Subject: New badge reel with a glitter face

Hello,

We sell decorated badge reels to nurses, teachers and office staff. The reels we buy in let a heavy badge sag, so we want a reel of our own: clipped to clothing, with a card on a retracting cord and a gold glitter face in front. We expect 20,000 a year.

The cord must come out at least 600 mm, so that a card reaches a door reader. A badge of up to 25 g must go fully home and stay there. Pulling it out should never take more than 1.5 N. Users pull about 20 times each working day, indoors, and we want two years of that, say 10,000 pulls. If the card catches on a door handle, whatever it hangs on should stand a 25 N tug.

Staff must be able to put the card on and take it off by hand. Whatever holds it must pass the usual 13 x 3 mm slot of an ID-1 card.

The reel must grip cloth up to 4 mm thick, open with less than 15 N between finger and thumb, and hang upright from a pocket or a slanting collar.

The face should show a motif of at least 37 x 30 mm with a glitter border of at least 4 mm all round, and hide the works in normal wear. It may be up to 60 x 50 mm. Motifs change with the season. The whole reel should stand no more than 30 mm deep and weigh no more than 25 g without the card.

We aim for a making cost of about 2 euros, tools included over two years.

We have assembly benches, laser cutters, printing, resin casting and ultrasonic welding. Around us are the usual suppliers: die casters, turners, moulders, platers, press shops, wire formers, sewing shops, rubber moulders and haberdashery wholesalers.

Regards,
Purchasing

## Design

**What the card asks of the cord**

1. **Loads.** At rest the cord must lift 25 g of badge and about 3 g of strap and fittings, or 0.28 N, after friction. At full pull the hand may feel 1.5 N. A snag puts 25 N through everything between card and case.

2. **Stroke of 700 mm.** This leaves 100 mm over the 600 asked, from a 750 mm length of 0.6 mm braided HMPE cord. Polyester may cost less, but at its friction of about 0.25 a straight forward pull would take 1.8 N at full stroke, 0.3 N over the limit.

**Spring inside the drum, not beside it**

3. **Layout.** The cord lies in little more than one layer round a 24.6 mm drum and the spiral spring sits inside the drum. One turn takes 2π x 12.6 = 79 mm, so the stroke needs 8.8 turns, or 5.3 mm of a 5.4 mm groove. Spring and cord side by side, with the same strip and groove, would add the spring's 6.3 mm room to a reel now 24.1 mm deep and break the 30 mm limit.

4. **A long, soft spring.** It is 301 stainless strip, 0.1 x 6 mm and about 1,010 mm long, which gives 0.61 N mm a turn. At rest it is 9.5 turns from its free form: 5.8 N mm / 12.6 mm = 0.46 N. At full stroke it gives 11.2 N mm, or 0.89 N, at about 1.1 GPa in extra-hard strip of 1.85 GPa. Half the length would double the rate: for the same pull at rest, full stroke would need 16.6 N mm, which is 1.3 N at the drum and 1.6 N after guide and bearings. That misses the 1.5 N limit even in a straight pull.

5. **A bearing on each side of the cord.** The acetal spool runs on the shell's post behind and, through its lid, on the cover's sleeve in front, about 7.3 mm apart. A sideways pull therefore cannot tip it far. Its flanges run 0.3 mm from the case wall, less than the cord's thickness, so the cord cannot slip over the edge.

6. **A metal mouth.** The cord bends about 46° on its way out (asin 12.6/17.4), 10,000 times. A nickel-plated brass guide with R1.5 mouths takes the rubbing instead of the ABS case. At a friction of 0.1 the bend costs a factor of 1.08.

7. **Stops.** Inward, the 7.3 mm bob meets the guide. Outward, the cord's knot in the spool stops the pull with about four spring turns left, so the spring's hooks are spared.

**Hanging upright on any collar**

8. **A toothed clip on a swivel.** A fixed clip would tilt the face with the collar. This one turns all round on a shouldered rivet 6 mm above the reel's centre.

9. **Two 0.4 mm steel jaws with folded rails.** The rails make stiff channels of thin strip: each jaw carries the open spring's 140 N mm at about 100 MPa, where DC01 yields at 140 MPa or more, and bends by less than 0.02 mm. Strip of 0.5 mm would add 0.8 g and put the reel right on its 25 g limit. A torsion spring of 1.1 mm wire gives 76 N mm closed, or 4 N at teeth 19 mm from the pivot. Open, it gives about 140 N mm, or 12 N at the thumb. Lugs on the moving jaw stop it after 20°, with 4.6 mm between the teeth.

**A strap that passes the slot**

10. **Soft PVC, 11.5 x 0.5 mm, with a stock spring snap.** The tail goes through the card first. Over the snap's socket it is 2.85 mm thick, which on paper fits the 3 mm slot. The closed loop loads the snap in shear, not in its opening direction.

11. **Bob and link.** A polycarbonate bob holds the cord's knot in a cone. A triangle of 1.5 mm steel wire joins it to the strap's eyelet.

**A face that changes with the season**

12. **Laser-cut acrylic, 51 x 43.5 x 1 mm.** A moulded face would tie the outline to a tool; a laser file changes overnight. A 2 mm plate would take the reel to 26.8 g, past the 25 g limit. Glitter resin is cured on the back and a 41.5 x 34.5 mm vinyl decal goes on the front, under clear resin. The finished plate is glued to the cover's 25 mm recess.

**Where the 2 euros decide**

13. Eyelet and snap are stock hardware, set with the supplier's dies. The case is welded: screws would need bosses outside the 28.9 mm spool, and a bigger case.

**Making the pieces**

- Back shell and front cover: moulded ABS, 1° draft. The cover has a ridge that melts in the weld.
- Spool and lid: moulded acetal. Two slides form the spool's groove and cord hole.
- Bob: moulded polycarbonate, parted along its axis, with a slide for the bore.
- Power spring: coiled strip, hooked at both ends and stress-relieved.
- Jaws: DC01 strip from a progressive die, nickel plated.
- Pivot pin and rivet: cold headed and plated, in a soft grade so that the tails can be spun over.
- Cord guide: cold headed, pierced small and reamed, so that no torn edge meets the cord.
- Clip spring and link: bent on a wire former.
- Strap and decal: cut on steel-rule dies.
- Bought: cord, eyelet, snap, resins.

**Putting it together**

1. Rivet the base jaw to the shell. Add clip spring and moving jaw, push the pin through and set it.
2. Knot the cord into the spool and wind it on. Thread guide and bob on its end and knot it in the bob.
3. Hook the power spring round its pillar, wind it in and press the lid home.
4. Start the spool on the post with the spring's tang in the slot, and pre-wind it about six turns.
5. Push the spool home and drop the guide into its seat. The bob now holds the wind.
6. Weld the cover on.
7. Set eyelet and snap in the flat strap, then fold it and snap it shut.
8. Close the link through eyelet and bob.
9. Build up the faceplate and glue it on, with the cord at the middle of its lower edge. Try several full pulls.

**Check against the brief**

- Stroke 600 mm: met, 700 mm.
- Badge of 25 g held home: to be tested. At a friction of 0.1 an estimated 0.38 N is left after guide and bearings, against 0.28 N needed. At a friction of 0.35 it is 0.30 N, a thin margin.
- Pull under 1.5 N: to be tested, with little to spare upward. At a friction of 0.1, itself to be tested on guide and plate edge, a pull straight down takes 0.89 x 1.08 = 0.96 N at full stroke, or an estimated 1.1 N with the bearings' friction. Straight forward, the cord bends a further 90° over the guide and the plate's lower edge, which makes it 0.89 x 1.27 = 1.1 N, or about 1.2 N with the bearings. An upward pull bent 226° takes 0.89 x 1.48 = 1.3 N, or about 1.45 N with the bearings; at a friction of 0.11 it would already reach 1.5 N, and strip 2% too thick, which is 6% stiffer, would pass it. If the tests bear this out, the cord must be shortened towards a 600 mm stroke, which takes off about 0.1 N. HMPE is slippery in knots too, so these need testing at 25 N.
- 10,000 pulls: to be tested.
- Tug of 25 N: the link is calculated at about 115 MPa. All else from strap to clip is to be tested; the strap sees 25 / (7.3 x 0.5) = 7 MPa beside the eyelet.
- Card slot: to be tested with the supplier's snap. On paper the tail passes with 0.15 mm to spare in thickness, but the snap's inner sizes are not yet confirmed.
- Card on and off by hand: to be tested; the snap is meant to part under 15 to 20 N.
- Cloth of 4 mm: met, 4.6 mm. Opening force: met, about 12 N. Grip on cloth: to be tested.
- Hangs upright: met by the swivel.
- Motif and border: met, 41.5 x 34.5 mm and at least 4.5 mm.
- Face size: met, 51 x 43.5 mm.
- Works hidden: met in normal wear. With the clip turned upside down its nose shows about 4 mm above the plate.
- Depth 30 mm: met, about 24 mm, or 26 mm with the clip squeezed open.
- Mass 25 g: not shown yet. The estimate of 24.2 g leaves only 0.8 g, so the first reels must be weighed; if they run over, the plate must become narrower. The strip alone is 1,010 x 6 x 0.1 mm³, or 4.8 g; I keep it for the softer pull at full stroke. With a 2 mm plate and 0.5 mm jaws the reel would weigh 27.6 g. The 1 mm plate saves 51 x 43.5 x 1 mm³ of acrylic, or 2.6 g, and the 0.4 mm jaws save a fifth of 4.1 g, or 0.8 g: 27.6 - 2.6 - 0.8 = 24.2 g. Whether so thin a plate stays flat as the resin cures is to be tested.
- Cost: not costed. Prices for pieces, work and tools, the tools spread over 40,000 reels, must be added up before release. Stock hardware, the welded case and the tool-free plate serve it.

Other trade-offs: the six turns of pre-wind need care at the bench. The clip spring works hard, at about 1,050 MPa before the coil's curvature is counted and 1,300 MPa with it; the wire's strength must be checked against that before it is ordered. The lid's 0.08 mm press fit is finer than mouldings repeat, but a loose lid stays shut in between ribs and cover. Nothing on the cover locates the faceplate, so gluing needs a jig.

design.py (build123d, millimetres) builds the pieces and their assembly, and ends with product, the parts list, where each made piece names the folder of its shop programs. Its other words: bodies: what moves as one, the first standing still; joins: how the copies of a body hold; joints: a tree, each at 0 in the pose drawn; holds_by: the pair that keeps a setting, or hand, or load; lifted: off the floor for this move; stops: copies that meet at the end of a range; couples: gears, screws, belts and cables; springs: their two ends; cables: drawn only; order: each copy with the way it comes from, and how far; show: about six seconds of the product at work; stands: false if it is held, hung or bolted down; slack: loose by nature, but captive; in_place: wound, tied or threaded where it sits; limbs: a latch, tab or flap that bends as part of its piece; carries: the load of its use; yearly: how many are made in a year; spec: the ratings, loads, sizes and flows of such a product.

FILE: design.py
"""Retractable badge reel: glitter faceplate, spring reel, swivel clip and snap strap."""
from math import acos, asin, atan2, cos, degrees, hypot, radians, sin, tan

from build123d import *


# Faceplate
PLATE_W, PLATE_H, PLATE_R = 51, 43.5, 7.5
BLANK_T, GLITTER_T, COAT_T, DECAL_T, DOME_R = 1, 0.6, 0.5, 0.1, 0.45
DECAL_W, DECAL_H, DECAL_R = 41.5, 34.5, 3

# Spool and cord: z = 0 is the plane of the cord, +z the front
FLANGE_R, FLANGE_T, GROOVE_W, FLARE, DRUM_R, DRUM_T, LID_T = 14.45, 0.9, 5.4, 0.1, 12.3, 0.8, 0.8
SPOOL_Z, ROOM_R, HUB_W, HUB_H = GROOVE_W / 2 + FLANGE_T, DRUM_R - DRUM_T, 0.7, 0.2
CAVITY_R, RIBS, RIB_T, PILLAR_L, PILLAR_T, CORD_HOLE = 9.6, 12, 0.9, 3.4, 0.8, 1  # the ribs keep the spring off the knot
CORD_D, STROKE, KNOT_D, BOB_KNOT_D = 0.6, 700, 1.7, 2.8
PACK_R = DRUM_R + CORD_D / 2
SPOOL_TURN = degrees(STROKE / PACK_R)

# Case: FIT is the play of a seat, PLAY of the spool, RUN of a loose pin on its diameter; GRIP is a tight fit's overlap a side
CASE_R, WALL, DRAFT, ROOT_R, FIT, PLAY, RUN, GRIP = 16, 1.2, 1, 0.3, 0.05, 0.2, 0.3, 0.04
FLOOR_Z, RIM_Z, COVER_T = -SPOOL_Z - HUB_H - PLAY, SPOOL_Z + LID_T + HUB_H + PLAY, 1.5
BACK_Z, FACE_Z, INSIDE_R = FLOOR_Z - WALL, RIM_Z + COVER_T, CASE_R - WALL
LIP_T, LIP_Z, WELD_W, WELD_H = 0.9, RIM_Z - 0.7, 0.5, 0.3  # the cover's lip, and the ridge that melts in the weld
LABEL_D, LABEL_DEEP = 25, 0.3  # the standard 25 mm label recess takes the glue
POST_D, POST_SLOT, POST_CORE_D, POST_CORE_Z, SLEEVE_D = 4.4, 1, 2, -3.7, 6
NOSE_Y, NOSE_W, NOSE_L, NOSE_FLARE, NOSE_R, FUNNEL_FLARE, ROOF_W, TONGUE_Z = -19, 8, 6, 30, 1, 50, 9, 1.5
SWIVEL_Y, BOSS_H, POCKET_D, TRACK_R, TRACK_W = 6, 1.1, 6.2, 7.9, 0.9
GUIDE_D, GUIDE_BORE, GUIDE_L, MOUTH_R, COLLAR_D, COLLAR_L = 5.5, 2, 3.2, 1.5, 6.5, 1

STRIP_T, STRIP_W, STRIP_Z = 0.1, 6, FLANGE_T / 2
STRIP_COILS, FIRST_COIL_R, SET_TURNS = 25, 3.3, 9.5  # SET_TURNS: from its free form to rest
CURL_R = (PILLAR_T + STRIP_T) / 2
TANG_X, TANG_TIP, HOOK_TIP = POST_D / 2, 0.5, 0.3

# Clip: z = 0 is the underside of the base jaw, +y the tails. It bites with 4 N and opens 4.6 wide under 12 N
JAW_T, JAW_W, JAW_R, JAW_TAIL, THUMB_R = 0.4, 8.4, 0.5, 14, 1.8
BASE_NOSE, LEVER_NOSE, LEVER_UP, LEVER_SLOPE = 20, 19, 2.9, 8
RAIL_H, RAIL_FROM, RAIL_TO, RAIL_R, LUG_W, LUG_H = 2.6, -17.7, 12, 0.6, 3.5, 4.7
TEETH, TOOTH_H, TOOTH_DEEP, TOOTH_LAND = 3, 2.4, 0.9, 0.3
PIN_D, PIN_Z, PIN_HOLE, PIN_HEAD_D, PIN_HEAD_H, EAR_R = 2.5, 4.2, 2.7, 4, 0.8, 2.8
LEVER_EARS = JAW_W + 2 * (JAW_R + JAW_T)  # over the ears
BASE_EARS = LEVER_EARS + 2 * (RUN + JAW_T)
COIL_WIRE, COIL_R, COILS, COIL_PITCH, COIL_LEG, COIL_PRELOAD = 1.1, 2.1, 5, 1.25, 11, 25
RIVET_HEAD_D, RIVET_HEAD_H, SHOULDER_D, RIVET_D, RIVET_SET_D, RIVET_SET_H = 5.5, 0.7, 3.2, 2.5, 4, 0.6
SHOULDER_L = WALL + PLAY

# Bob and link
BOB_D, BOB_L, BOB_TOP_D, BOB_BELLY, BOB_EYE, BOB_FOOT_R = 7.3, 9.7, 4.6, 6.5, 6, 1  # measured down from its top
BOB_BORE, BOB_SEAT, EYE_D, EYE_MOUTH = 3.2, 1.6, 2.1, 2.8  # bore and knot seat
LINK_WIRE, LINK_L = 1.5, 11.4
LINK_W, LINK_R, LINK_GAP = 11, 1.8, 1  # width between the wire's centres, corners, and the gap inside the bob

# Strap: z = 0 is its front face, the eyelet is at the origin.
# Its tail, 2.85 thick over the socket, passes the 13 x 3 slot of an ID-1 card.
STRAP_W, STRAP_END, STRAP_FOLD, STRAP_R, SNAP_Y, TAIL_END = 11.5, 5.5, 33, 1.3, -15.5, -5.5
STRAP_T, LOOP_GAP = 0.5, 2.5
FOLD_R = (LOOP_GAP + STRAP_T) / 2
FOLD_Y, TAIL_Z = FOLD_R + STRAP_T / 2 - STRAP_FOLD, -STRAP_T - LOOP_GAP
BRASS_T, EYELET_D, EYELET_BORE = 0.3, 6.5, 3.6
CAP_D, CAP_WELL, CAP_SLOPE, CAP_R, CAP_SKIRT, STUD_SET_D, STUD_SET_H = 9.4, 3.6, 55, 0.4, 0.35, 3, 0.6

# Stock spring snap, between the layers: the stud's head spreads each leg of a wire spring by 0.25; it parts under 15 to 20 N
STUD_D, NECK_D, TIP_D, CREST_L, RAMP, STUD_TAIL_D, STUD_FLANGE_D = 3, 2.5, 2.1, 0.1, 25, 2, 7.5
SOCKET_H, SOCKET_R, THROAT_D = 1.6, 0.45, STUD_D + RUN
RING_WIRE, RING_R, RING_FOLD, RING_LEG = 0.65, 3.65, 0.7, 2.1
STUD_FLANGE_T, RING_X, RING_Z = LOOP_GAP - SOCKET_H, (NECK_D + RING_WIRE) / 2 - GRIP, SOCKET_H - SOCKET_R - (BRASS_T + RING_WIRE) / 2 - FIT

BOB_TWIST, LINK_LEAN, STRAP_LEAN, STRAP_TIP, EYELET_DROP = -11, 8, 40, 11, 0.2


def course(start, heading, moves):
    """A centre line: a number runs straight on, (degrees, radius) bends to the left."""
    at, way = Vector(start), Vector(1, 0).rotate(Axis.Z, heading)
    with BuildLine() as line:
        for move in moves:
            edge = JernArc(at, way, move[1], move[0]) if isinstance(move, tuple) else Line(at, at + way * move)
            at, way = edge @ 1, edge % 1
    return line.wire()


def drawn(start, heading, moves):
    """A round pressing of brass strip, from the centre line of its section."""
    with BuildPart() as part:
        with BuildSketch(Plane.XZ):
            trace(course(start, heading, moves), line_width=BRASS_T)
        revolve(axis=Axis.Z)
    return part.part


def turned(*corners):
    """A round solid from the corners (r, z) of its section; a third number rounds that corner."""
    with BuildPart() as part:
        with BuildSketch(Plane.XZ) as section:
            Polygon(*[c[:2] for c in corners], align=None)
            for r, z, radius in (c for c in corners if len(c) == 3):
                fillet(section.vertices().sort_by_distance((r, z))[0], radius)
        revolve(axis=Axis.Z)
    return part.part


def lean(height):
    return height * tan(radians(DRAFT))


def plate_layer(thickness):
    with BuildPart() as layer:
        with BuildSketch():
            RectangleRounded(PLATE_W, PLATE_H, PLATE_R)
        extrude(amount=thickness)
    return layer.part


def make_plate_blank():
    return plate_layer(BLANK_T)


def make_decal():
    with BuildPart() as decal:
        with BuildSketch():
            RectangleRounded(DECAL_W, DECAL_H, DECAL_R)
        extrude(amount=DECAL_T)
    return decal.part


def make_glitter_layer():
    with BuildPart() as layer:
        add(plate_layer(GLITTER_T))
        fillet(layer.edges().group_by(Axis.Z)[0], DOME_R)
    return layer.part


def make_top_coat():
    with BuildPart() as coat:
        add(plate_layer(COAT_T))
        fillet(coat.edges().group_by(Axis.Z)[-1], DOME_R)
        add(make_decal(), mode=Mode.SUBTRACT)
    return coat.part


PORT = Plane((0, NOSE_Y, 0), x_dir=(1, 0, 0), z_dir=(0, 1, 0))  # from the tip of the nose inward
RIM, GUIDE_Y, FUNNEL_Z = Plane.XY.offset(RIM_Z), NOSE_Y + GUIDE_L / 2, GUIDE_D / 2 + 2 * FIT
SEATS = (GUIDE_D + 2 * FIT, GUIDE_L + 2 * PLAY), (COLLAR_D + 2 * FIT, COLLAR_L + 2 * FIT)


def flared(y, width, length, angle):
    """A plan that widens from y toward the spool."""
    wide = width / 2 + length * tan(radians(angle))
    with BuildSketch() as plan:
        Polygon((-width / 2, y), (width / 2, y), (wide, y + length), (-wide, y + length), align=None)
    return plan.sketch


def nose(height):
    """The lobe round the cord guide, from the seam toward the front, or the back if height is negative."""
    with BuildPart() as lobe:
        with BuildSketch(RIM) as plan:
            add(flared(NOSE_Y, NOSE_W, NOSE_L, NOSE_FLARE))
            fillet(plan.vertices().group_by(Axis.Y)[0], NOSE_R)
        extrude(amount=height, taper=DRAFT)
    return lobe.part


def funnel():
    return flared(NOSE_Y + GUIDE_L, GUIDE_D + 2 * PLAY, NOSE_L / 2, FUNNEL_FLARE)


def guide_seat():
    with BuildPart() as seat:
        with Locations(PORT.offset(GUIDE_L / 2)):
            for d, length in SEATS:
                Cylinder(d / 2, length)
    return seat.part


def port():
    """The guide drops into its seat from the front; behind it a funnel clears the cord on its way to the drum."""
    with BuildPart() as room:
        add(guide_seat())
        for size in SEATS:
            with BuildSketch():
                with Locations((0, GUIDE_Y)):
                    Rectangle(*size)
            extrude(amount=RIM_Z, taper=-DRAFT)
        with BuildSketch(Plane.XY.offset(-FUNNEL_Z)):
            add(funnel())
        extrude(amount=RIM_Z + FUNNEL_Z, taper=-DRAFT)
    return room.part


def make_back_shell():
    post, top = POST_D / 2, RIM_Z - PLAY
    with BuildPart() as shell:
        # body with its nose, cored under the post; its wall keeps the cord in the spool's groove
        add(turned((0, POST_CORE_Z), (POST_CORE_D / 2, POST_CORE_Z, ROOT_R), (POST_CORE_D / 2, BACK_Z),
                   (CASE_R - lean(RIM_Z - BACK_Z), BACK_Z, WALL), (CASE_R, RIM_Z), (0, RIM_Z)))
        add(nose(-RIM_Z - COLLAR_D / 2 - WALL))
        add(turned((0, RIM_Z), (INSIDE_R, RIM_Z), (INSIDE_R - lean(RIM_Z - FLOOR_Z), FLOOR_Z, ROOT_R), (post, FLOOR_Z, ROOT_R),
                   (post - lean(top - FLOOR_Z), top, ROOT_R), (0, top)), mode=Mode.SUBTRACT)
        add(port(), mode=Mode.SUBTRACT)
        # slot for the spring's tang
        with BuildSketch(Plane.XY.offset(-GROOVE_W / 2)):
            Rectangle(2 * POST_D, POST_SLOT)
        extrude(amount=RIM_Z + GROOVE_W / 2, taper=-DRAFT / 2, mode=Mode.SUBTRACT)
        # swivel boss, sunk from inside for the rivet's head, and the track that bears the jaw when it is squeezed
        with Locations((0, SWIVEL_Y)):
            add(turned((0, BACK_Z), (0, BACK_Z - BOSS_H), (POCKET_D / 2 + BOSS_H, BACK_Z - BOSS_H, ROOT_R), (POCKET_D / 2 + WALL, BACK_Z)))
            add(turned((0, FLOOR_Z - BOSS_H), (POCKET_D / 2, FLOOR_Z - BOSS_H, ROOT_R), (POCKET_D / 2, FLOOR_Z), (0, FLOOR_Z)), mode=Mode.SUBTRACT)
            Hole((SHOULDER_D + RUN) / 2)
            add(turned((TRACK_R - TRACK_W / 2, BACK_Z), (TRACK_R - TRACK_W / 2 + FIT, BACK_Z - BOSS_H, ROOT_R),
                       (TRACK_R + TRACK_W / 2 - FIT, BACK_Z - BOSS_H, ROOT_R), (TRACK_R + TRACK_W / 2, BACK_Z)))
    return shell.part


def make_front_cover():
    lip, seam, socket = INSIDE_R - FIT, CASE_R - WALL / 2, POST_D / 2 - lean(SPOOL_Z - FLOOR_Z) + FIT
    with BuildPart() as cover:
        # roof of the funnel, and the tongue that holds the guide down
        with BuildSketch(RIM):
            add(funnel())
            Rectangle(ROOF_W, -2 * NOSE_Y, mode=Mode.INTERSECT)
        extrude(amount=FUNNEL_Z - RIM_Z, taper=DRAFT)
        Cylinder(INSIDE_R, 2 * LIP_Z, mode=Mode.SUBTRACT)
        Cylinder(lip - LIP_T / 2, 2 * RIM_Z, mode=Mode.SUBTRACT)
        with BuildSketch(RIM):
            with Locations((0, NOSE_Y)):
                Rectangle(GUIDE_D + 2 * FIT, GUIDE_L + PLAY, align=(Align.CENTER, Align.MIN))
        extrude(amount=TONGUE_Z - RIM_Z, taper=DRAFT)
        add(guide_seat(), mode=Mode.SUBTRACT)
        # plate with the locating lip and the label recess; its sleeve clasps the post's prongs and is the spool's front journal
        add(turned((0, RIM_Z), (socket, RIM_Z), (socket, SPOOL_Z, PLAY), (SLEEVE_D / 2, SPOOL_Z, PLAY), (SLEEVE_D / 2, RIM_Z, PLAY),
                   (lip - LIP_T, RIM_Z, ROOT_R), (lip - LIP_T, LIP_Z), (lip, LIP_Z, ROOT_R), (lip, RIM_Z), (CASE_R, RIM_Z),
                   (CASE_R - lean(COVER_T), FACE_Z, COVER_T / 2), (LABEL_D / 2 + LABEL_DEEP, FACE_Z), (LABEL_D / 2, FACE_Z - LABEL_DEEP), (0, FACE_Z - LABEL_DEEP)))
        add(nose(WALL))
        # energy director, as moulded: it melts into the shell's rim
        add(turned((seam - WELD_W / 2, RIM_Z), (seam, RIM_Z - WELD_H), (seam + WELD_W / 2, RIM_Z)))
    return cover.part


COLLAR_Z = (GUIDE_L - COLLAR_L) / 2
GUIDE_SECTION = [(GUIDE_BORE / 2, 0, MOUTH_R), (GUIDE_D / 2, 0, 0.2), (GUIDE_D / 2, COLLAR_Z), (COLLAR_D / 2, COLLAR_Z, 0.2),
                 (COLLAR_D / 2, COLLAR_Z + COLLAR_L, 0.2), (GUIDE_D / 2, COLLAR_Z + COLLAR_L), (GUIDE_D / 2, GUIDE_L, 0.2), (GUIDE_BORE / 2, GUIDE_L, MOUTH_R)]


def make_cord_guide():
    """A ring with two round mouths; its collar is trapped between shell and cover."""
    return turned(*GUIDE_SECTION)


def spool_room():
    """The spring's room, and over it the lid's seat."""
    return turned((0, -GROOVE_W / 2), (ROOM_R - lean(SPOOL_Z + GROOVE_W / 2), -GROOVE_W / 2, ROOT_R), (ROOM_R, SPOOL_Z),
                  (ROOM_R, SPOOL_Z + LID_T), (0, SPOOL_Z + LID_T))


def make_spool():
    half, bore, rear = GROOVE_W / 2, (POST_D + PLAY) / 2, FLANGE_R - lean(2 * SPOOL_Z - FLANGE_T)
    with BuildPart() as spool:
        # hub, disc, drum and front flange; both flanges run 0.3 from the shell's drafted wall
        add(turned((bore, -SPOOL_Z - HUB_H, ROOT_R), (bore + HUB_W, -SPOOL_Z - HUB_H), (bore + HUB_W + HUB_H, -SPOOL_Z), (rear, -SPOOL_Z),
                   (rear, -half - FLARE), (DRUM_R, -half, ROOT_R), (DRUM_R, half, ROOT_R), (FLANGE_R, half + FLARE),
                   (FLANGE_R, SPOOL_Z), (DRUM_R, SPOOL_Z, ROOT_R), (DRUM_R, SPOOL_Z + LID_T), (bore, SPOOL_Z + LID_T)))
        add(spool_room(), mode=Mode.SUBTRACT)
        # ribs that carry the lid; the pillar for the spring's hook and the cord's knot lie between them, inside the unbroken drum
        with BuildSketch(Plane.XY.offset(-half)):
            with PolarLocations((CAVITY_R + DRUM_R - FIT) / 2, RIBS, start_angle=180 / RIBS):
                SlotOverall(DRUM_R - FIT - CAVITY_R, RIB_T)
            with Locations((CAVITY_R + PILLAR_T / 2, 0)):
                SlotOverall(PILLAR_L, PILLAR_T, rotation=90)
        extrude(amount=SPOOL_Z + half, taper=DRAFT / 2)
        with BuildSketch(Plane.YZ):
            Circle(CORD_HOLE / 2)
        extrude(amount=-FLANGE_R, mode=Mode.SUBTRACT)
    return spool.part


def make_spool_lid():
    """Pressed into the drum, it shuts the spring in and is the spool's front bearing."""
    bore, rim = (SLEEVE_D + PLAY) / 2, ROOM_R + GRIP
    return turned((bore, 0), (rim, 0, PLAY), (rim, LID_T), (bore + HUB_W + HUB_H, LID_T), (bore + HUB_W, LID_T + HUB_H), (bore, LID_T + HUB_H, ROOT_R))


def power_spring_course():
    """From the tang's hook behind the post, through its slot, round the spiral and round the pillar."""
    first, last, halves = TANG_X + CURL_R, CAVITY_R - STRIP_T / 2, 2 * STRIP_COILS
    crossings = [first] + [FIRST_COIL_R + k * (last - FIRST_COIL_R) / (halves - 1) for k in range(halves)]
    spiral = [(180, (a + b) / 2) for a, b in zip(crossings, crossings[1:])]
    run = PILLAR_L - PILLAR_T
    moves = [TANG_TIP, (-90, CURL_R), 2 * TANG_X, (90, CURL_R), *spiral, run / 2, (-180, CURL_R), run, (-90, CURL_R), HOOK_TIP]
    return (-first, -2 * CURL_R - TANG_TIP), 90, moves


def make_power_spring():
    with BuildPart() as spring:
        with BuildSketch():
            trace(course(*power_spring_course()), line_width=STRIP_T)
        extrude(amount=STRIP_W / 2, both=True)
    return spring.part


def make_wound_cord():
    """The stroke's length of cord in one layer, and its knot behind the drum."""
    knot = ROOM_R - FIT - KNOT_D / 2
    with BuildPart() as cord:
        with BuildSketch(Plane.XZ):
            with Locations((PACK_R, 0)):
                SlotOverall(CORD_D * SPOOL_TURN / 360, CORD_D, rotation=90)
        revolve(axis=Axis.Z)
        with BuildSketch(Plane.YZ.offset(-PACK_R)):
            Circle(CORD_D / 2)
        extrude(amount=PACK_R - knot)
        with Locations((-knot, 0)):
            Sphere(KNOT_D / 2)
    return cord.part


def make_cord_knot():
    with BuildPart() as knot:
        Sphere(BOB_KNOT_D / 2)
    return knot.part


def toothed(z, way):
    """The gaps between the teeth of a jaw, whose tips are at z and point that way."""
    pitch, root = JAW_W / TEETH, z - way * TOOTH_DEEP
    with BuildSketch() as gaps:
        with GridLocations(pitch, 0, TEETH + 1, 1):
            Polygon((TOOTH_LAND - pitch / 2, z), (-TOOTH_LAND, root), (TOOTH_LAND, root), (pitch / 2 - TOOTH_LAND, z), align=None)
    return gaps.sketch


def cheeks(over, height, lug=None):
    """Two stiffening rails with the pivot ears, and stop lugs at the tail, which rise from a web on z = 0."""
    rise = height + EAR_R - BEND_OUT
    with BuildPart() as pair:
        with BuildSketch(Plane.XZ):
            trace(course(((JAW_T - over) / 2, height + EAR_R), -90, [rise, (90, BEND_R), over - 2 * BEND_OUT, (90, BEND_R), rise]), line_width=JAW_T)
        extrude(amount=BASE_NOSE, both=True)
        with BuildSketch(Plane.YZ) as side:
            with Locations((RAIL_FROM, 0)):
                Rectangle(RAIL_TO - RAIL_FROM, RAIL_H, align=Align.MIN)
            SlotCenterPoint((0, 0), (0, height), 2 * EAR_R)
            if lug:
                with Locations((RAIL_TO - LUG_W, 0)):
                    Rectangle(LUG_W, lug, align=Align.MIN)
            fillet([v for v in side.vertices() if round(v.Y, 2) in (RAIL_H, lug)], RAIL_R)
            with Locations((0, height)):
                Circle(PIN_HOLE / 2, mode=Mode.SUBTRACT)
        extrude(amount=over, both=True, mode=Mode.INTERSECT)
    return pair.part


BEND_R, BEND_OUT, LEVER_TOP = JAW_R + JAW_T / 2, JAW_R + JAW_T, LEVER_UP + JAW_T
BITE_Z = (JAW_T - PIN_Z + LEVER_NOSE * sin(radians(LEVER_SLOPE))) / cos(radians(LEVER_SLOPE))  # the teeth close on the base jaw
BASE_MOVES = [TOOTH_H - BEND_OUT, (90, BEND_R), BASE_NOSE + JAW_TAIL - BEND_OUT]
LEVER_MOVES = [JAW_TAIL + LEVER_NOSE - BEND_OUT, (90, BEND_R), LEVER_TOP - BEND_OUT - BITE_Z]


def make_base_jaw():
    with BuildPart() as jaw:
        with BuildSketch(Plane.YZ):
            trace(course((JAW_T / 2 - BASE_NOSE, TOOTH_H), -90, BASE_MOVES), line_width=JAW_T)
        extrude(amount=JAW_W / 2, both=True)
        fillet(jaw.edges().filter_by(Axis.Z).group_by(Axis.Y)[-1], THUMB_R)
        add(cheeks(BASE_EARS, PIN_Z))
        with BuildSketch(Plane.XZ.offset(BASE_NOSE)):
            add(toothed(TOOTH_H, 1))
        extrude(amount=BEND_OUT, both=True, mode=Mode.SUBTRACT)
        Hole(RIVET_D / 2 + FIT)
    return jaw.part


def make_moving_jaw():
    """Its origin is on the pivot."""
    with BuildPart() as jaw:
        with BuildSketch(Plane.YZ):
            trace(course((JAW_TAIL, LEVER_TOP - JAW_T / 2), 180, LEVER_MOVES), line_width=JAW_T)
        extrude(amount=JAW_W / 2, both=True)
        fillet(jaw.edges().filter_by(Axis.Z).group_by(Axis.Y)[-1], THUMB_R)
        with Locations(Location((0, 0, LEVER_TOP), (0, 180, 0))):
            add(cheeks(LEVER_EARS, LEVER_TOP, LUG_H))
        with BuildSketch(Plane.XZ.offset(LEVER_NOSE)):
            add(toothed(BITE_Z, -1))
        extrude(amount=BEND_OUT, both=True, mode=Mode.SUBTRACT)
    return jaw.part


def slant(along, across, reach):
    """The angle at which the point (along, across) of an arm comes to lie reach off the pivot."""
    return degrees(asin(reach / hypot(along, across)) - atan2(across, along))

JAW_OPEN = LEVER_SLOPE + slant(RAIL_TO - RAIL_R, LUG_H - LEVER_TOP - RAIL_R, PIN_Z - JAW_T - RAIL_R - FIT)  # the lugs meet the base jaw
LEG_UP = LEVER_SLOPE + slant(COIL_LEG, COIL_R + COIL_WIRE / 2, LEVER_UP)
LEG_DOWN = slant(COIL_LEG, COIL_R + COIL_WIRE / 2, PIN_Z - JAW_T)
COIL_TURN = 360 * COILS + 180 - LEG_UP - LEG_DOWN
COIL_L = COIL_PITCH * COIL_TURN / 360

def clip_spring_path():
    """The coil lies along z; the first leg bears on the moving jaw, the last on the base jaw."""
    with BuildLine() as path:
        coil = Helix(COIL_PITCH, COIL_L, COIL_R, center=(0, 0, -COIL_L / 2))
        Line(coil @ 0 - Vector(0, COIL_LEG), coil @ 0)
        Line(coil @ 1, coil @ 1 + Vector(0, COIL_LEG).rotate(Axis.Z, COIL_TURN))
    return path.wire()


def make_clip_spring():
    path = clip_spring_path()
    with BuildPart() as spring:
        with BuildSketch(Plane(path @ 0, z_dir=path % 0)):
            Circle(COIL_WIRE / 2)
        sweep(path=path, is_frenet=True)
    return spring.part


def make_pivot_pin():
    r, head, half = PIN_D / 2, PIN_HEAD_D / 2, BASE_EARS / 2
    return turned((0, -half - RIVET_SET_H), (head, -half - RIVET_SET_H, 0.4), (head, -half), (r, -half), (r, half), (head, half),
                  (head, half + PIN_HEAD_H, 0.5), (0, half + PIN_HEAD_H))


def make_swivel_rivet():
    """The shell turns freely on its shoulder; its tail is set over the base jaw."""
    head, tail = RIVET_HEAD_D / 2, RIVET_SET_D / 2
    return turned((0, -SHOULDER_L - RIVET_HEAD_H), (head, -SHOULDER_L - RIVET_HEAD_H, 0.3), (head, -SHOULDER_L), (SHOULDER_D / 2, -SHOULDER_L),
                  (SHOULDER_D / 2, 0), (RIVET_D / 2, 0), (RIVET_D / 2, JAW_T), (tail, JAW_T), (tail, JAW_T + RIVET_SET_H, 0.4), (0, JAW_T + RIVET_SET_H))


def bob_bore():
    """The knot lodges in the cone where the bore narrows to the cord."""
    bore, cord = BOB_BORE / 2, CORD_HOLE / 2
    return turned((0, -BOB_L), (bore + lean(BOB_L), -BOB_L), (bore, -BOB_SEAT - bore + cord), (cord, -BOB_SEAT), (cord, 0), (0, 0))


def make_bob():
    """Its top is at the origin."""
    with BuildPart() as bob:
        with BuildSketch(Plane.XZ):
            with BuildLine():
                flank = TangentArc((BOB_D / 2, -BOB_BELLY), (BOB_TOP_D / 2, 0), tangent=(0, 1))
                foot = TangentArc(flank @ 0, (BOB_TOP_D / 2, -BOB_L), tangent=(0, -1))
                Polyline(foot @ 1, (0, -BOB_L), (0, 0), flank @ 1)
            make_face()
        revolve(axis=Axis.Z)
        fillet(bob.edges().group_by(Axis.Z)[0], BOB_FOOT_R)
        add(bob_bore(), mode=Mode.SUBTRACT)
        with Locations(*[Location((0, 0, -BOB_EYE), (side, 0, 0)) * Pos(Z=BOB_D / 2) for side in (90, -90)]):
            CounterSinkHole(EYE_D / 2, EYE_MOUTH / 2, BOB_D / 2, counter_sink_angle=60)
    return bob.part


LINK_TOP = LINK_W / 2 - LINK_R
LINK_LEG, LINK_V = hypot(LINK_TOP, LINK_L - 2 * LINK_R), degrees(atan2(LINK_TOP, LINK_L - 2 * LINK_R))
LINK_MOVES = [LINK_TOP - LINK_GAP / 2, (90 + LINK_V, LINK_R), LINK_LEG, (180 - 2 * LINK_V, LINK_R), LINK_LEG, (90 + LINK_V, LINK_R), LINK_TOP - LINK_GAP / 2]


def make_link():
    with BuildPart() as link:
        with BuildSketch(Plane.YZ.offset(-LINK_GAP / 2)):
            Circle(LINK_WIRE / 2)
        sweep(path=course((-LINK_GAP / 2, 0), 180, LINK_MOVES))
    return link.part


EYELET_HOLE, BARREL_HOLE = EYELET_BORE + 2 * BRASS_T, THROAT_D + 2 * BRASS_T
STUD_HOLE, CAP_HOLE = STUD_D + 2 * FIT, STUD_TAIL_D + 2 * FIT


def make_strap():
    with BuildPart() as strap:
        with BuildSketch(Plane.YZ):
            trace(course((STRAP_END, -STRAP_T / 2), 180, [STRAP_END - FOLD_Y, (180, FOLD_R), TAIL_END - FOLD_Y]), line_width=STRAP_T)
        extrude(amount=STRAP_W / 2, both=True)
        fillet(strap.edges().filter_by(Axis.Z).filter_by_position(Axis.Y, TAIL_END - 1, STRAP_END + 1), STRAP_R)
        for y, z, d in ((0, 0, EYELET_HOLE), (SNAP_Y, 0, STUD_HOLE), (SNAP_Y, TAIL_Z, BARREL_HOLE)):
            with Locations((0, y, z)):
                Hole(d / 2, 2 * STRAP_T)
    return strap.part


def make_eyelet():
    roll = ((EYELET_D - EYELET_BORE) / 2 - BRASS_T) / 2
    return drawn(((EYELET_D - BRASS_T) / 2, 0), 90, [(180, roll), STRAP_T, (180, roll)])


def make_snap_cap():
    """From the rim inward: bead, valley, ring, and down to the floor of the well that the stud's tail is set in."""
    rise = sin(radians(CAP_SLOPE))
    bead = ((CAP_D - CAP_WELL) / 2 - BRASS_T - CAP_R * (1 + 3 * rise)) / (1 + rise)
    well = CAP_SKIRT + (bead - CAP_R) * cos(radians(CAP_SLOPE)) - BRASS_T / 2
    return drawn(((CAP_D - BRASS_T) / 2, 0), 90, [CAP_SKIRT, (90 + CAP_SLOPE, bead), (-2 * CAP_SLOPE, CAP_R), (90 + CAP_SLOPE, CAP_R), (-90, well),
                                                  (CAP_WELL + BRASS_T - CAP_HOLE) / 2 - well])


def make_snap_stud():
    """Its flange stands on z = 0; both flanks of the head are shallow cones, so that it snaps in and out even when dry."""
    r, tail, grip, slope = STUD_D / 2, STUD_TAIL_D / 2, -STRAP_T - BRASS_T, tan(radians(RAMP))
    neck = LOOP_GAP - RING_Z + FIT
    crest = neck + (r - NECK_D / 2) / slope
    tip = crest + CREST_L + (r - TIP_D / 2) / slope
    return turned((0, grip - STUD_SET_H), (STUD_SET_D / 2, grip - STUD_SET_H, 0.4), (STUD_SET_D / 2, grip), (tail, grip), (tail, -STRAP_T), (r, -STRAP_T), (r, 0),
                  (STUD_FLANGE_D / 2, 0, 0.2), (STUD_FLANGE_D / 2, STUD_FLANGE_T, 0.3), (NECK_D / 2, STUD_FLANGE_T), (NECK_D / 2, neck),
                  (r, crest), (r, crest + CREST_L), (TIP_D / 2, tip, 0.2), (0, tip))


def make_snap_socket():
    """Its skirt stands on z = 0. Its barrel passes through strap and washer and is rolled over behind them, in the open."""
    wall = SOCKET_H - BRASS_T / 2 - SOCKET_R
    with BuildPart() as socket:
        add(drawn(((CAP_D - BRASS_T) / 2, 0), 90, [wall, (90, SOCKET_R), (CAP_D - BARREL_HOLE) / 2 - 2 * SOCKET_R, (90, SOCKET_R),
                                                   wall + STRAP_T + BRASS_T, (180, BRASS_T)]))
        # two slots in the barrel, whose ends hold the spring's legs centred
        with Locations((0, 0, RING_Z)), GridLocations(NECK_D + RING_WIRE + BRASS_T, 0, 2, 1):
            Box(RING_WIRE + BRASS_T, BARREL_HOLE, RING_WIRE + FIT, mode=Mode.SUBTRACT)
    return socket.part


def make_snap_spring():
    """An open ring whose ends are folded back into two parallel legs, one on each side of the stud's neck."""
    opening = degrees(acos((RING_X + RING_FOLD) / (RING_R - RING_FOLD)))
    half = [RING_LEG + (RING_R - RING_FOLD) * sin(radians(opening)), (180 - opening, RING_FOLD), (90 + opening, RING_R)]
    with BuildPart() as spring:
        with BuildSketch(Plane((-RING_X, -RING_LEG, 0), z_dir=(0, 1, 0))):
            Circle(RING_WIRE / 2)
        sweep(path=course((-RING_X, -RING_LEG), 90, half + half[::-1]))
    return spring.part


def make_snap_washer():
    """It backs the strap under the socket's skirt."""
    with BuildPart() as washer:
        with BuildSketch():
            Circle(CAP_D / 2)
            Circle(BARREL_HOLE / 2, mode=Mode.SUBTRACT)
        extrude(amount=-BRASS_T)
    return washer.part


FRONT = Rot(90, 0, 0)
bob_at = Pos(Z=NOSE_Y) * Rot(Z=BOB_TWIST)
link_at = bob_at * Pos(Z=-BOB_EYE) * Rot(Y=LINK_LEAN) * Location(Plane.YZ)
apex = (link_at * Pos(Y=-LINK_L)).position
strap_at = Pos(apex) * Pos(Z=-EYELET_DROP) * Rot(Y=-STRAP_LEAN) * Rot(X=-STRAP_TIP) * FRONT * Pos(Z=STRAP_T / 2)
fold_corner = (strap_at * Pos(-STRAP_W / 2, FOLD_Y, -STRAP_T - LOOP_GAP / 2)).position
UP = Pos(Z=(FOLD_R + STRAP_T / 2) * cos(radians(STRAP_LEAN)) - fold_corner.Z)
REEL, BOB, LINK, STRAP = UP * FRONT, UP * bob_at, UP * link_at, UP * strap_at
PLATE = REEL * Pos(Z=FACE_Z + GLITTER_T)
CLIP = REEL * Location((0, SWIVEL_Y, BACK_Z - BOSS_H), (0, 180, 0))
PIVOT = CLIP * Pos(Z=PIN_Z)
LEVER = PIVOT * Rot(X=LEVER_SLOPE)
COIL = PIVOT * Location(Plane.YZ) * Rot(Z=90 + LEG_UP)
SNAP = STRAP * Pos(Y=SNAP_Y)
SOCKET = SNAP * Pos(Z=TAIL_Z)
KNOT = BOB * Pos(Z=CORD_HOLE / 2 - BOB_SEAT - BOB_KNOT_D / 2 / sin(radians(45)))

if __name__ == "__main__":
    assembly = Compound(children=[
        REEL * make_back_shell(),  # Back shell-1
        REEL * make_front_cover(),  # Front cover-1
        REEL * Location(PORT) * make_cord_guide(),  # Cord guide-1
        REEL * make_spool(),  # Spool-1
        REEL * Pos(Z=SPOOL_Z) * make_spool_lid(),  # Spool lid-1
        REEL * Pos(Z=STRIP_Z) * make_power_spring(),  # Power spring-1
        REEL * make_wound_cord(),  # Wound cord-1
        PLATE * Pos(Z=-GLITTER_T) * make_glitter_layer(),  # Glitter layer-1
        PLATE * make_plate_blank(),  # Plate blank-1
        PLATE * Pos(Z=BLANK_T) * make_decal(),  # Decal-1
        PLATE * Pos(Z=BLANK_T) * make_top_coat(),  # Top coat-1
        CLIP * make_base_jaw(),  # Base jaw-1
        CLIP * make_swivel_rivet(),  # Swivel rivet-1
        LEVER * make_moving_jaw(),  # Moving jaw-1
        PIVOT * Rot(Y=90) * make_pivot_pin(),  # Pivot pin-1
        COIL * make_clip_spring(),  # Clip spring-1
        BOB * make_bob(),  # Bob-1
        KNOT * make_cord_knot(),  # Cord knot-1
        LINK * make_link(),  # Link-1
        STRAP * make_strap(),  # Strap-1
        STRAP * make_eyelet(),  # Eyelet-1
        SNAP * make_snap_cap(),  # Snap cap-1
        SNAP * Pos(Z=-STRAP_T) * Rot(X=180) * make_snap_stud(),  # Snap stud-1
        SOCKET * make_snap_socket(),  # Snap socket-1
        SOCKET * Pos(Z=RING_Z) * make_snap_spring(),  # Snap spring-1
        SOCKET * Pos(Z=-STRAP_T) * make_snap_washer(),  # Snap washer-1
    ])


def point(place, x=0, y=0, z=0):
    return list((place * Pos(x, y, z)).position)


def way(place, x=0, y=0, z=0):
    return list((place * Pos(x, y, z)).position - place.position)


def made(name, material, finish, **more):
    return {name: {"folder": name.lower().replace(" ", "_"), "material": material, "finish": finish, **more}}


def stock(name, sold_as, **more):
    return {name: {"bought": sold_as, "material": "brass C260", "finish": "nickel", **more}}


LEAVES = acos(PACK_R / -GUIDE_Y)  # the cord leaves the pack this far before the port
leg_tips = [point(COIL, *(clip_spring_path() @ end)) for end in (0, 1)]
on_tail = ["Snap socket-1", "Snap spring-1", "Snap washer-1"]

product = {
    "name": "Retractable badge reel with glitter faceplate",
    "yearly": 20000,
    "pieces": {
        **made("Back shell", "ABS", "white plastic"),
        **made("Front cover", "ABS", "white plastic"),
        **made("Cord guide", "brass C260", "nickel"),
        **made("Spool", "acetal (POM)", "white plastic"),
        **made("Spool lid", "acetal (POM)", "white plastic"),
        **made("Power spring", "stainless spring steel 301", "stainless steel", flexible=True),
        **made("Plate blank", "acrylic", "#dba514 plastic"),  # clear, with the gold of the glitter showing through it
        **made("Decal", "PVC", "#b5140c plastic"),
        **made("Base jaw", "steel DC01", "nickel"),
        **made("Moving jaw", "steel DC01", "nickel"),
        **made("Swivel rivet", "cold-heading steel C10C", "nickel", set=True),
        **made("Pivot pin", "cold-heading steel C10C", "nickel", set=True),
        **made("Clip spring", "stainless spring steel 301", "stainless steel"),
        **made("Bob", "PC", "clear"),
        **made("Link", "mild steel S235", "nickel"),  # cold-drawn mild wire, which yields at about 400 MPa
        **made("Strap", "PVC", "#d9d0c6 plastic", flexible=True),  # plasticised and translucent, not the rigid grade
        **stock("Eyelet", "nickel-plated brass eyelet, bore 3.6, rim 6.5", set=True),
        **stock("Snap cap", "cap of a 9.4 spring snap fastener"),
        **stock("Snap stud", "stud of a 9.4 spring snap fastener", set=True),
        **stock("Snap socket", "socket of a 9.4 spring snap fastener", set=True),
        **stock("Snap spring", "socket of a 9.4 spring snap fastener", material="stainless spring steel 301", finish="stainless steel", flexible=True),
        **stock("Snap washer", "washer of a 9.4 spring snap fastener"),
        # One length of cord is the wound cord, the cable and the knot in the bob
        "Wound cord": {"bought": "braided HMPE cord 0.6 x 750", "material": "HMPE cord", "finish": "black plastic", "grams": 0.2},
        "Cord knot": {"bought": "knotted end of the braided HMPE cord 0.6", "material": "HMPE cord", "finish": "black plastic", "grams": 0.01},
        "Glitter layer": {"bought": "UV resin with gold glitter, 1.3 ml", "material": "resin", "finish": "#dba514 plastic", "grams": 1.45},
        "Top coat": {"bought": "clear UV resin, 0.9 ml", "material": "resin", "finish": "clear", "grams": 1.05},
    },
    "bodies": {
        "case": ["Back shell-1"],
        "spool": ["Spool-1", "Spool lid-1", "Wound cord-1"],
        "clip": ["Base jaw-1", "Swivel rivet-1", "Pivot pin-1", "Clip spring-1"],
        "jaw": ["Moving jaw-1"],
        "bob": ["Bob-1", "Cord knot-1"],
        "link": ["Link-1"],
        "strap": ["Strap-1", "Eyelet-1", "Snap cap-1", "Snap stud-1", *on_tail],
    },
    "joins": [
        ["Front cover-1", "Back shell-1", "weld"],  # ultrasonic
        ["Spool lid-1", "Spool-1", "press"],
        ["Glitter layer-1", "Front cover-1", "glue"],
        ["Glitter layer-1", "Plate blank-1", "glue"],  # poured on and cured, with no other glue
        ["Decal-1", "Plate blank-1", "glue"],
        ["Top coat-1", "Plate blank-1", "glue"],  # poured on and cured, with no other glue
        ["Wound cord-1", "Spool-1", "linked"],
        ["Swivel rivet-1", "Base jaw-1", "stake"],
        ["Pivot pin-1", "Base jaw-1", "stake"],
        ["Eyelet-1", "Strap-1", "stake"],
        ["Snap stud-1", "Snap cap-1", "stake"],
        ["Snap socket-1", "Snap washer-1", "stake"],
        ["Snap socket-1", "Strap-1", "stake"],
        ["Snap stud-1", "Snap spring-1", "snap"],
    ],
    "joints": [
        {"name": "spool", "type": "hinge", "on": "case", "moves": "spool", "at": point(REEL), "axis": way(REEL, z=1), "range": [0, SPOOL_TURN], "lifted": True},
        # The cord may be pulled in any direction, and the bob spins on it
        {"name": "pull", "type": "cord", "on": "case", "moves": "bob", "at": point(BOB), "axis": [0, 0, -1], "range": [0, STROKE], "lifted": True},
        {"name": "link", "type": "hinge", "on": "bob", "moves": "link", "at": point(LINK), "axis": way(LINK, x=1), "slack": True},
        {"name": "strap", "type": "ball", "on": "link", "moves": "strap", "at": point(STRAP), "axis": way(STRAP, z=1), "slack": True},
        {"name": "swivel", "type": "hinge", "on": "case", "moves": "clip", "at": point(CLIP), "axis": way(CLIP, z=1), "holds_by": "hand"},
        {"name": "jaw", "type": "hinge", "on": "clip", "moves": "jaw", "at": point(PIVOT), "axis": way(PIVOT, x=-1), "range": [0, JAW_OPEN]},
    ],
    # Once the snap is pulled apart, the whole fold unrolls and the strap lies flat
    "limbs": [{"name": "tail", "of": "Strap-1", "box": [[-STRAP_W, FOLD_Y - STRAP_T, TAIL_Z - 2 * STRAP_T], [STRAP_W, 0, TAIL_Z + STRAP_T]],
               "at": point(STRAP, 0, FOLD_Y - STRAP_T, TAIL_Z), "axis": way(STRAP, x=-1), "range": [0, 180], "with": on_tail}],
    "stops": [{"joint": "jaw", "at": end, "between": ["Moving jaw-1", "Base jaw-1"]} for end in (0, JAW_OPEN)]
    + [{"joint": "pull", "at": 0, "between": ["Bob-1", "Cord guide-1"]}],  # at full stroke the knot in the spool is the stop
    "couples": [{"follows": "pull", "drive": "spool", "ratio": STROKE / SPOOL_TURN, "drum": "Spool-1"}],
    "springs": [
        {"copy": "Clip spring-1", "from": ["clip", leg_tips[1]], "to": ["jaw", leg_tips[0]]},
        {"copy": "Power spring-1", "from": ["case", point(REEL, -TANG_X, -CURL_R, STRIP_Z)], "to": ["spool", point(REEL, CAVITY_R + PILLAR_T, 0, STRIP_Z)]},
    ],
    "cables": [{"d": CORD_D, "finish": "black plastic", "through": [
        ["case", point(REEL, -PACK_R * sin(LEAVES), -PACK_R * cos(LEAVES)), way(REEL, cos(LEAVES), -sin(LEAVES))],
        ["case", point(REEL, y=GUIDE_Y), [0, 0, -1]],
        ["case", point(BOB), [0, 0, -1]],
        ["bob", point(KNOT), [0, 0, -1]]]}],
    "order": [
        {"put": ["Back shell-1"]},
        {"put": ["Base jaw-1"], "from": [0, 1, 0], "travel": 15},
        {"put": ["Swivel rivet-1"], "from": [0, -1, 0], "travel": 15},
        {"put": ["Clip spring-1"], "from": [0, 1, 0], "travel": 15},
        {"put": ["Moving jaw-1"], "from": [0, 1, 0], "travel": 15},
        {"put": ["Pivot pin-1"], "from": way(PIVOT, x=1), "travel": 25},
        {"group": "spool", "steps": [
            {"put": ["Spool-1"]},
            {"put": ["Wound cord-1"], "in_place": "wound"},
            {"put": ["Power spring-1"], "from": [0, -1, 0], "travel": 15},
            {"put": ["Spool lid-1"], "from": [0, -1, 0], "travel": 15}]},
        {"put": ["@spool"], "from": [0, -1, 0], "travel": 15},
        # Guide and bob are already on the cord when the spool is pre-wound and pushed home; the bob then holds the wind
        {"put": ["Cord guide-1"], "from": [0, -1, 0], "travel": 15},
        {"put": ["Bob-1"], "from": [0, 0, -1], "travel": 15},
        {"put": ["Cord knot-1"], "in_place": "tied"},
        {"put": ["Front cover-1"], "from": [0, -1, 0], "travel": 15},
        # Eyelet and snap are set while the strap lies flat; it is then folded by hand and snapped shut
        {"group": "strap", "steps": [
            {"put": ["Strap-1"]},
            {"put": ["Eyelet-1"], "from": way(STRAP, z=1), "travel": 10},
            {"put": ["Snap stud-1"], "from": way(STRAP, z=-1), "travel": 10},
            {"put": ["Snap cap-1"], "from": way(STRAP, z=1), "travel": 10},
            {"put": ["Snap socket-1", "Snap spring-1"], "from": way(STRAP, z=1), "travel": 10},
            {"put": ["Snap washer-1"], "from": way(STRAP, z=-1), "travel": 10}]},
        {"put": ["@strap"], "from": [0, 0, -1], "travel": 15},
        {"put": ["Link-1"], "in_place": "opened"},
        {"group": "faceplate", "steps": [
            {"put": ["Plate blank-1"]},
            {"put": ["Glitter layer-1"], "in_place": "poured"},
            {"put": ["Decal-1"], "from": [0, -1, 0], "travel": 10},
            {"put": ["Top coat-1"], "in_place": "poured"}]},
        {"put": ["@faceplate"], "from": [0, -1, 0], "travel": 20},
    ],
    "show": [
        {"move": {"jaw": JAW_OPEN, "tail": 45}, "seconds": 0.8},
        {"move": {"jaw": 0, "tail": 0}, "seconds": 0.6},
        {"move": {"spool": 720, "link": -LINK_LEAN, "strap.turn": -LINK_LEAN - STRAP_LEAN}, "seconds": 2},
        {"move": {"spool": 0}, "seconds": 1},
        {"move": {"swivel": 90}, "seconds": 0.8},
        {"move": {"swivel": 0, "link": 0, "strap.turn": 0}, "seconds": 0.8},
    ],
    "stands": False,
    "carries": [{"on": ["Strap-1"], "newtons": 0.25}],
    "spec": {"size": [PLATE_W, None, None], "grams": 24,
             "work": [{"drive": "spool", "by": "spring", "out": "pull", "travel": STROKE, "newtons": 0.3}],
             "loads": [{"on": "Link-1", "newtons": 30, "way": [0, 0, -1]},
                       {"on": "Moving jaw-1", "newtons": 20, "way": way(LEVER, z=-1), "at": point(LEVER, 0, JAW_TAIL - THUMB_R, LEVER_TOP)}]},
}
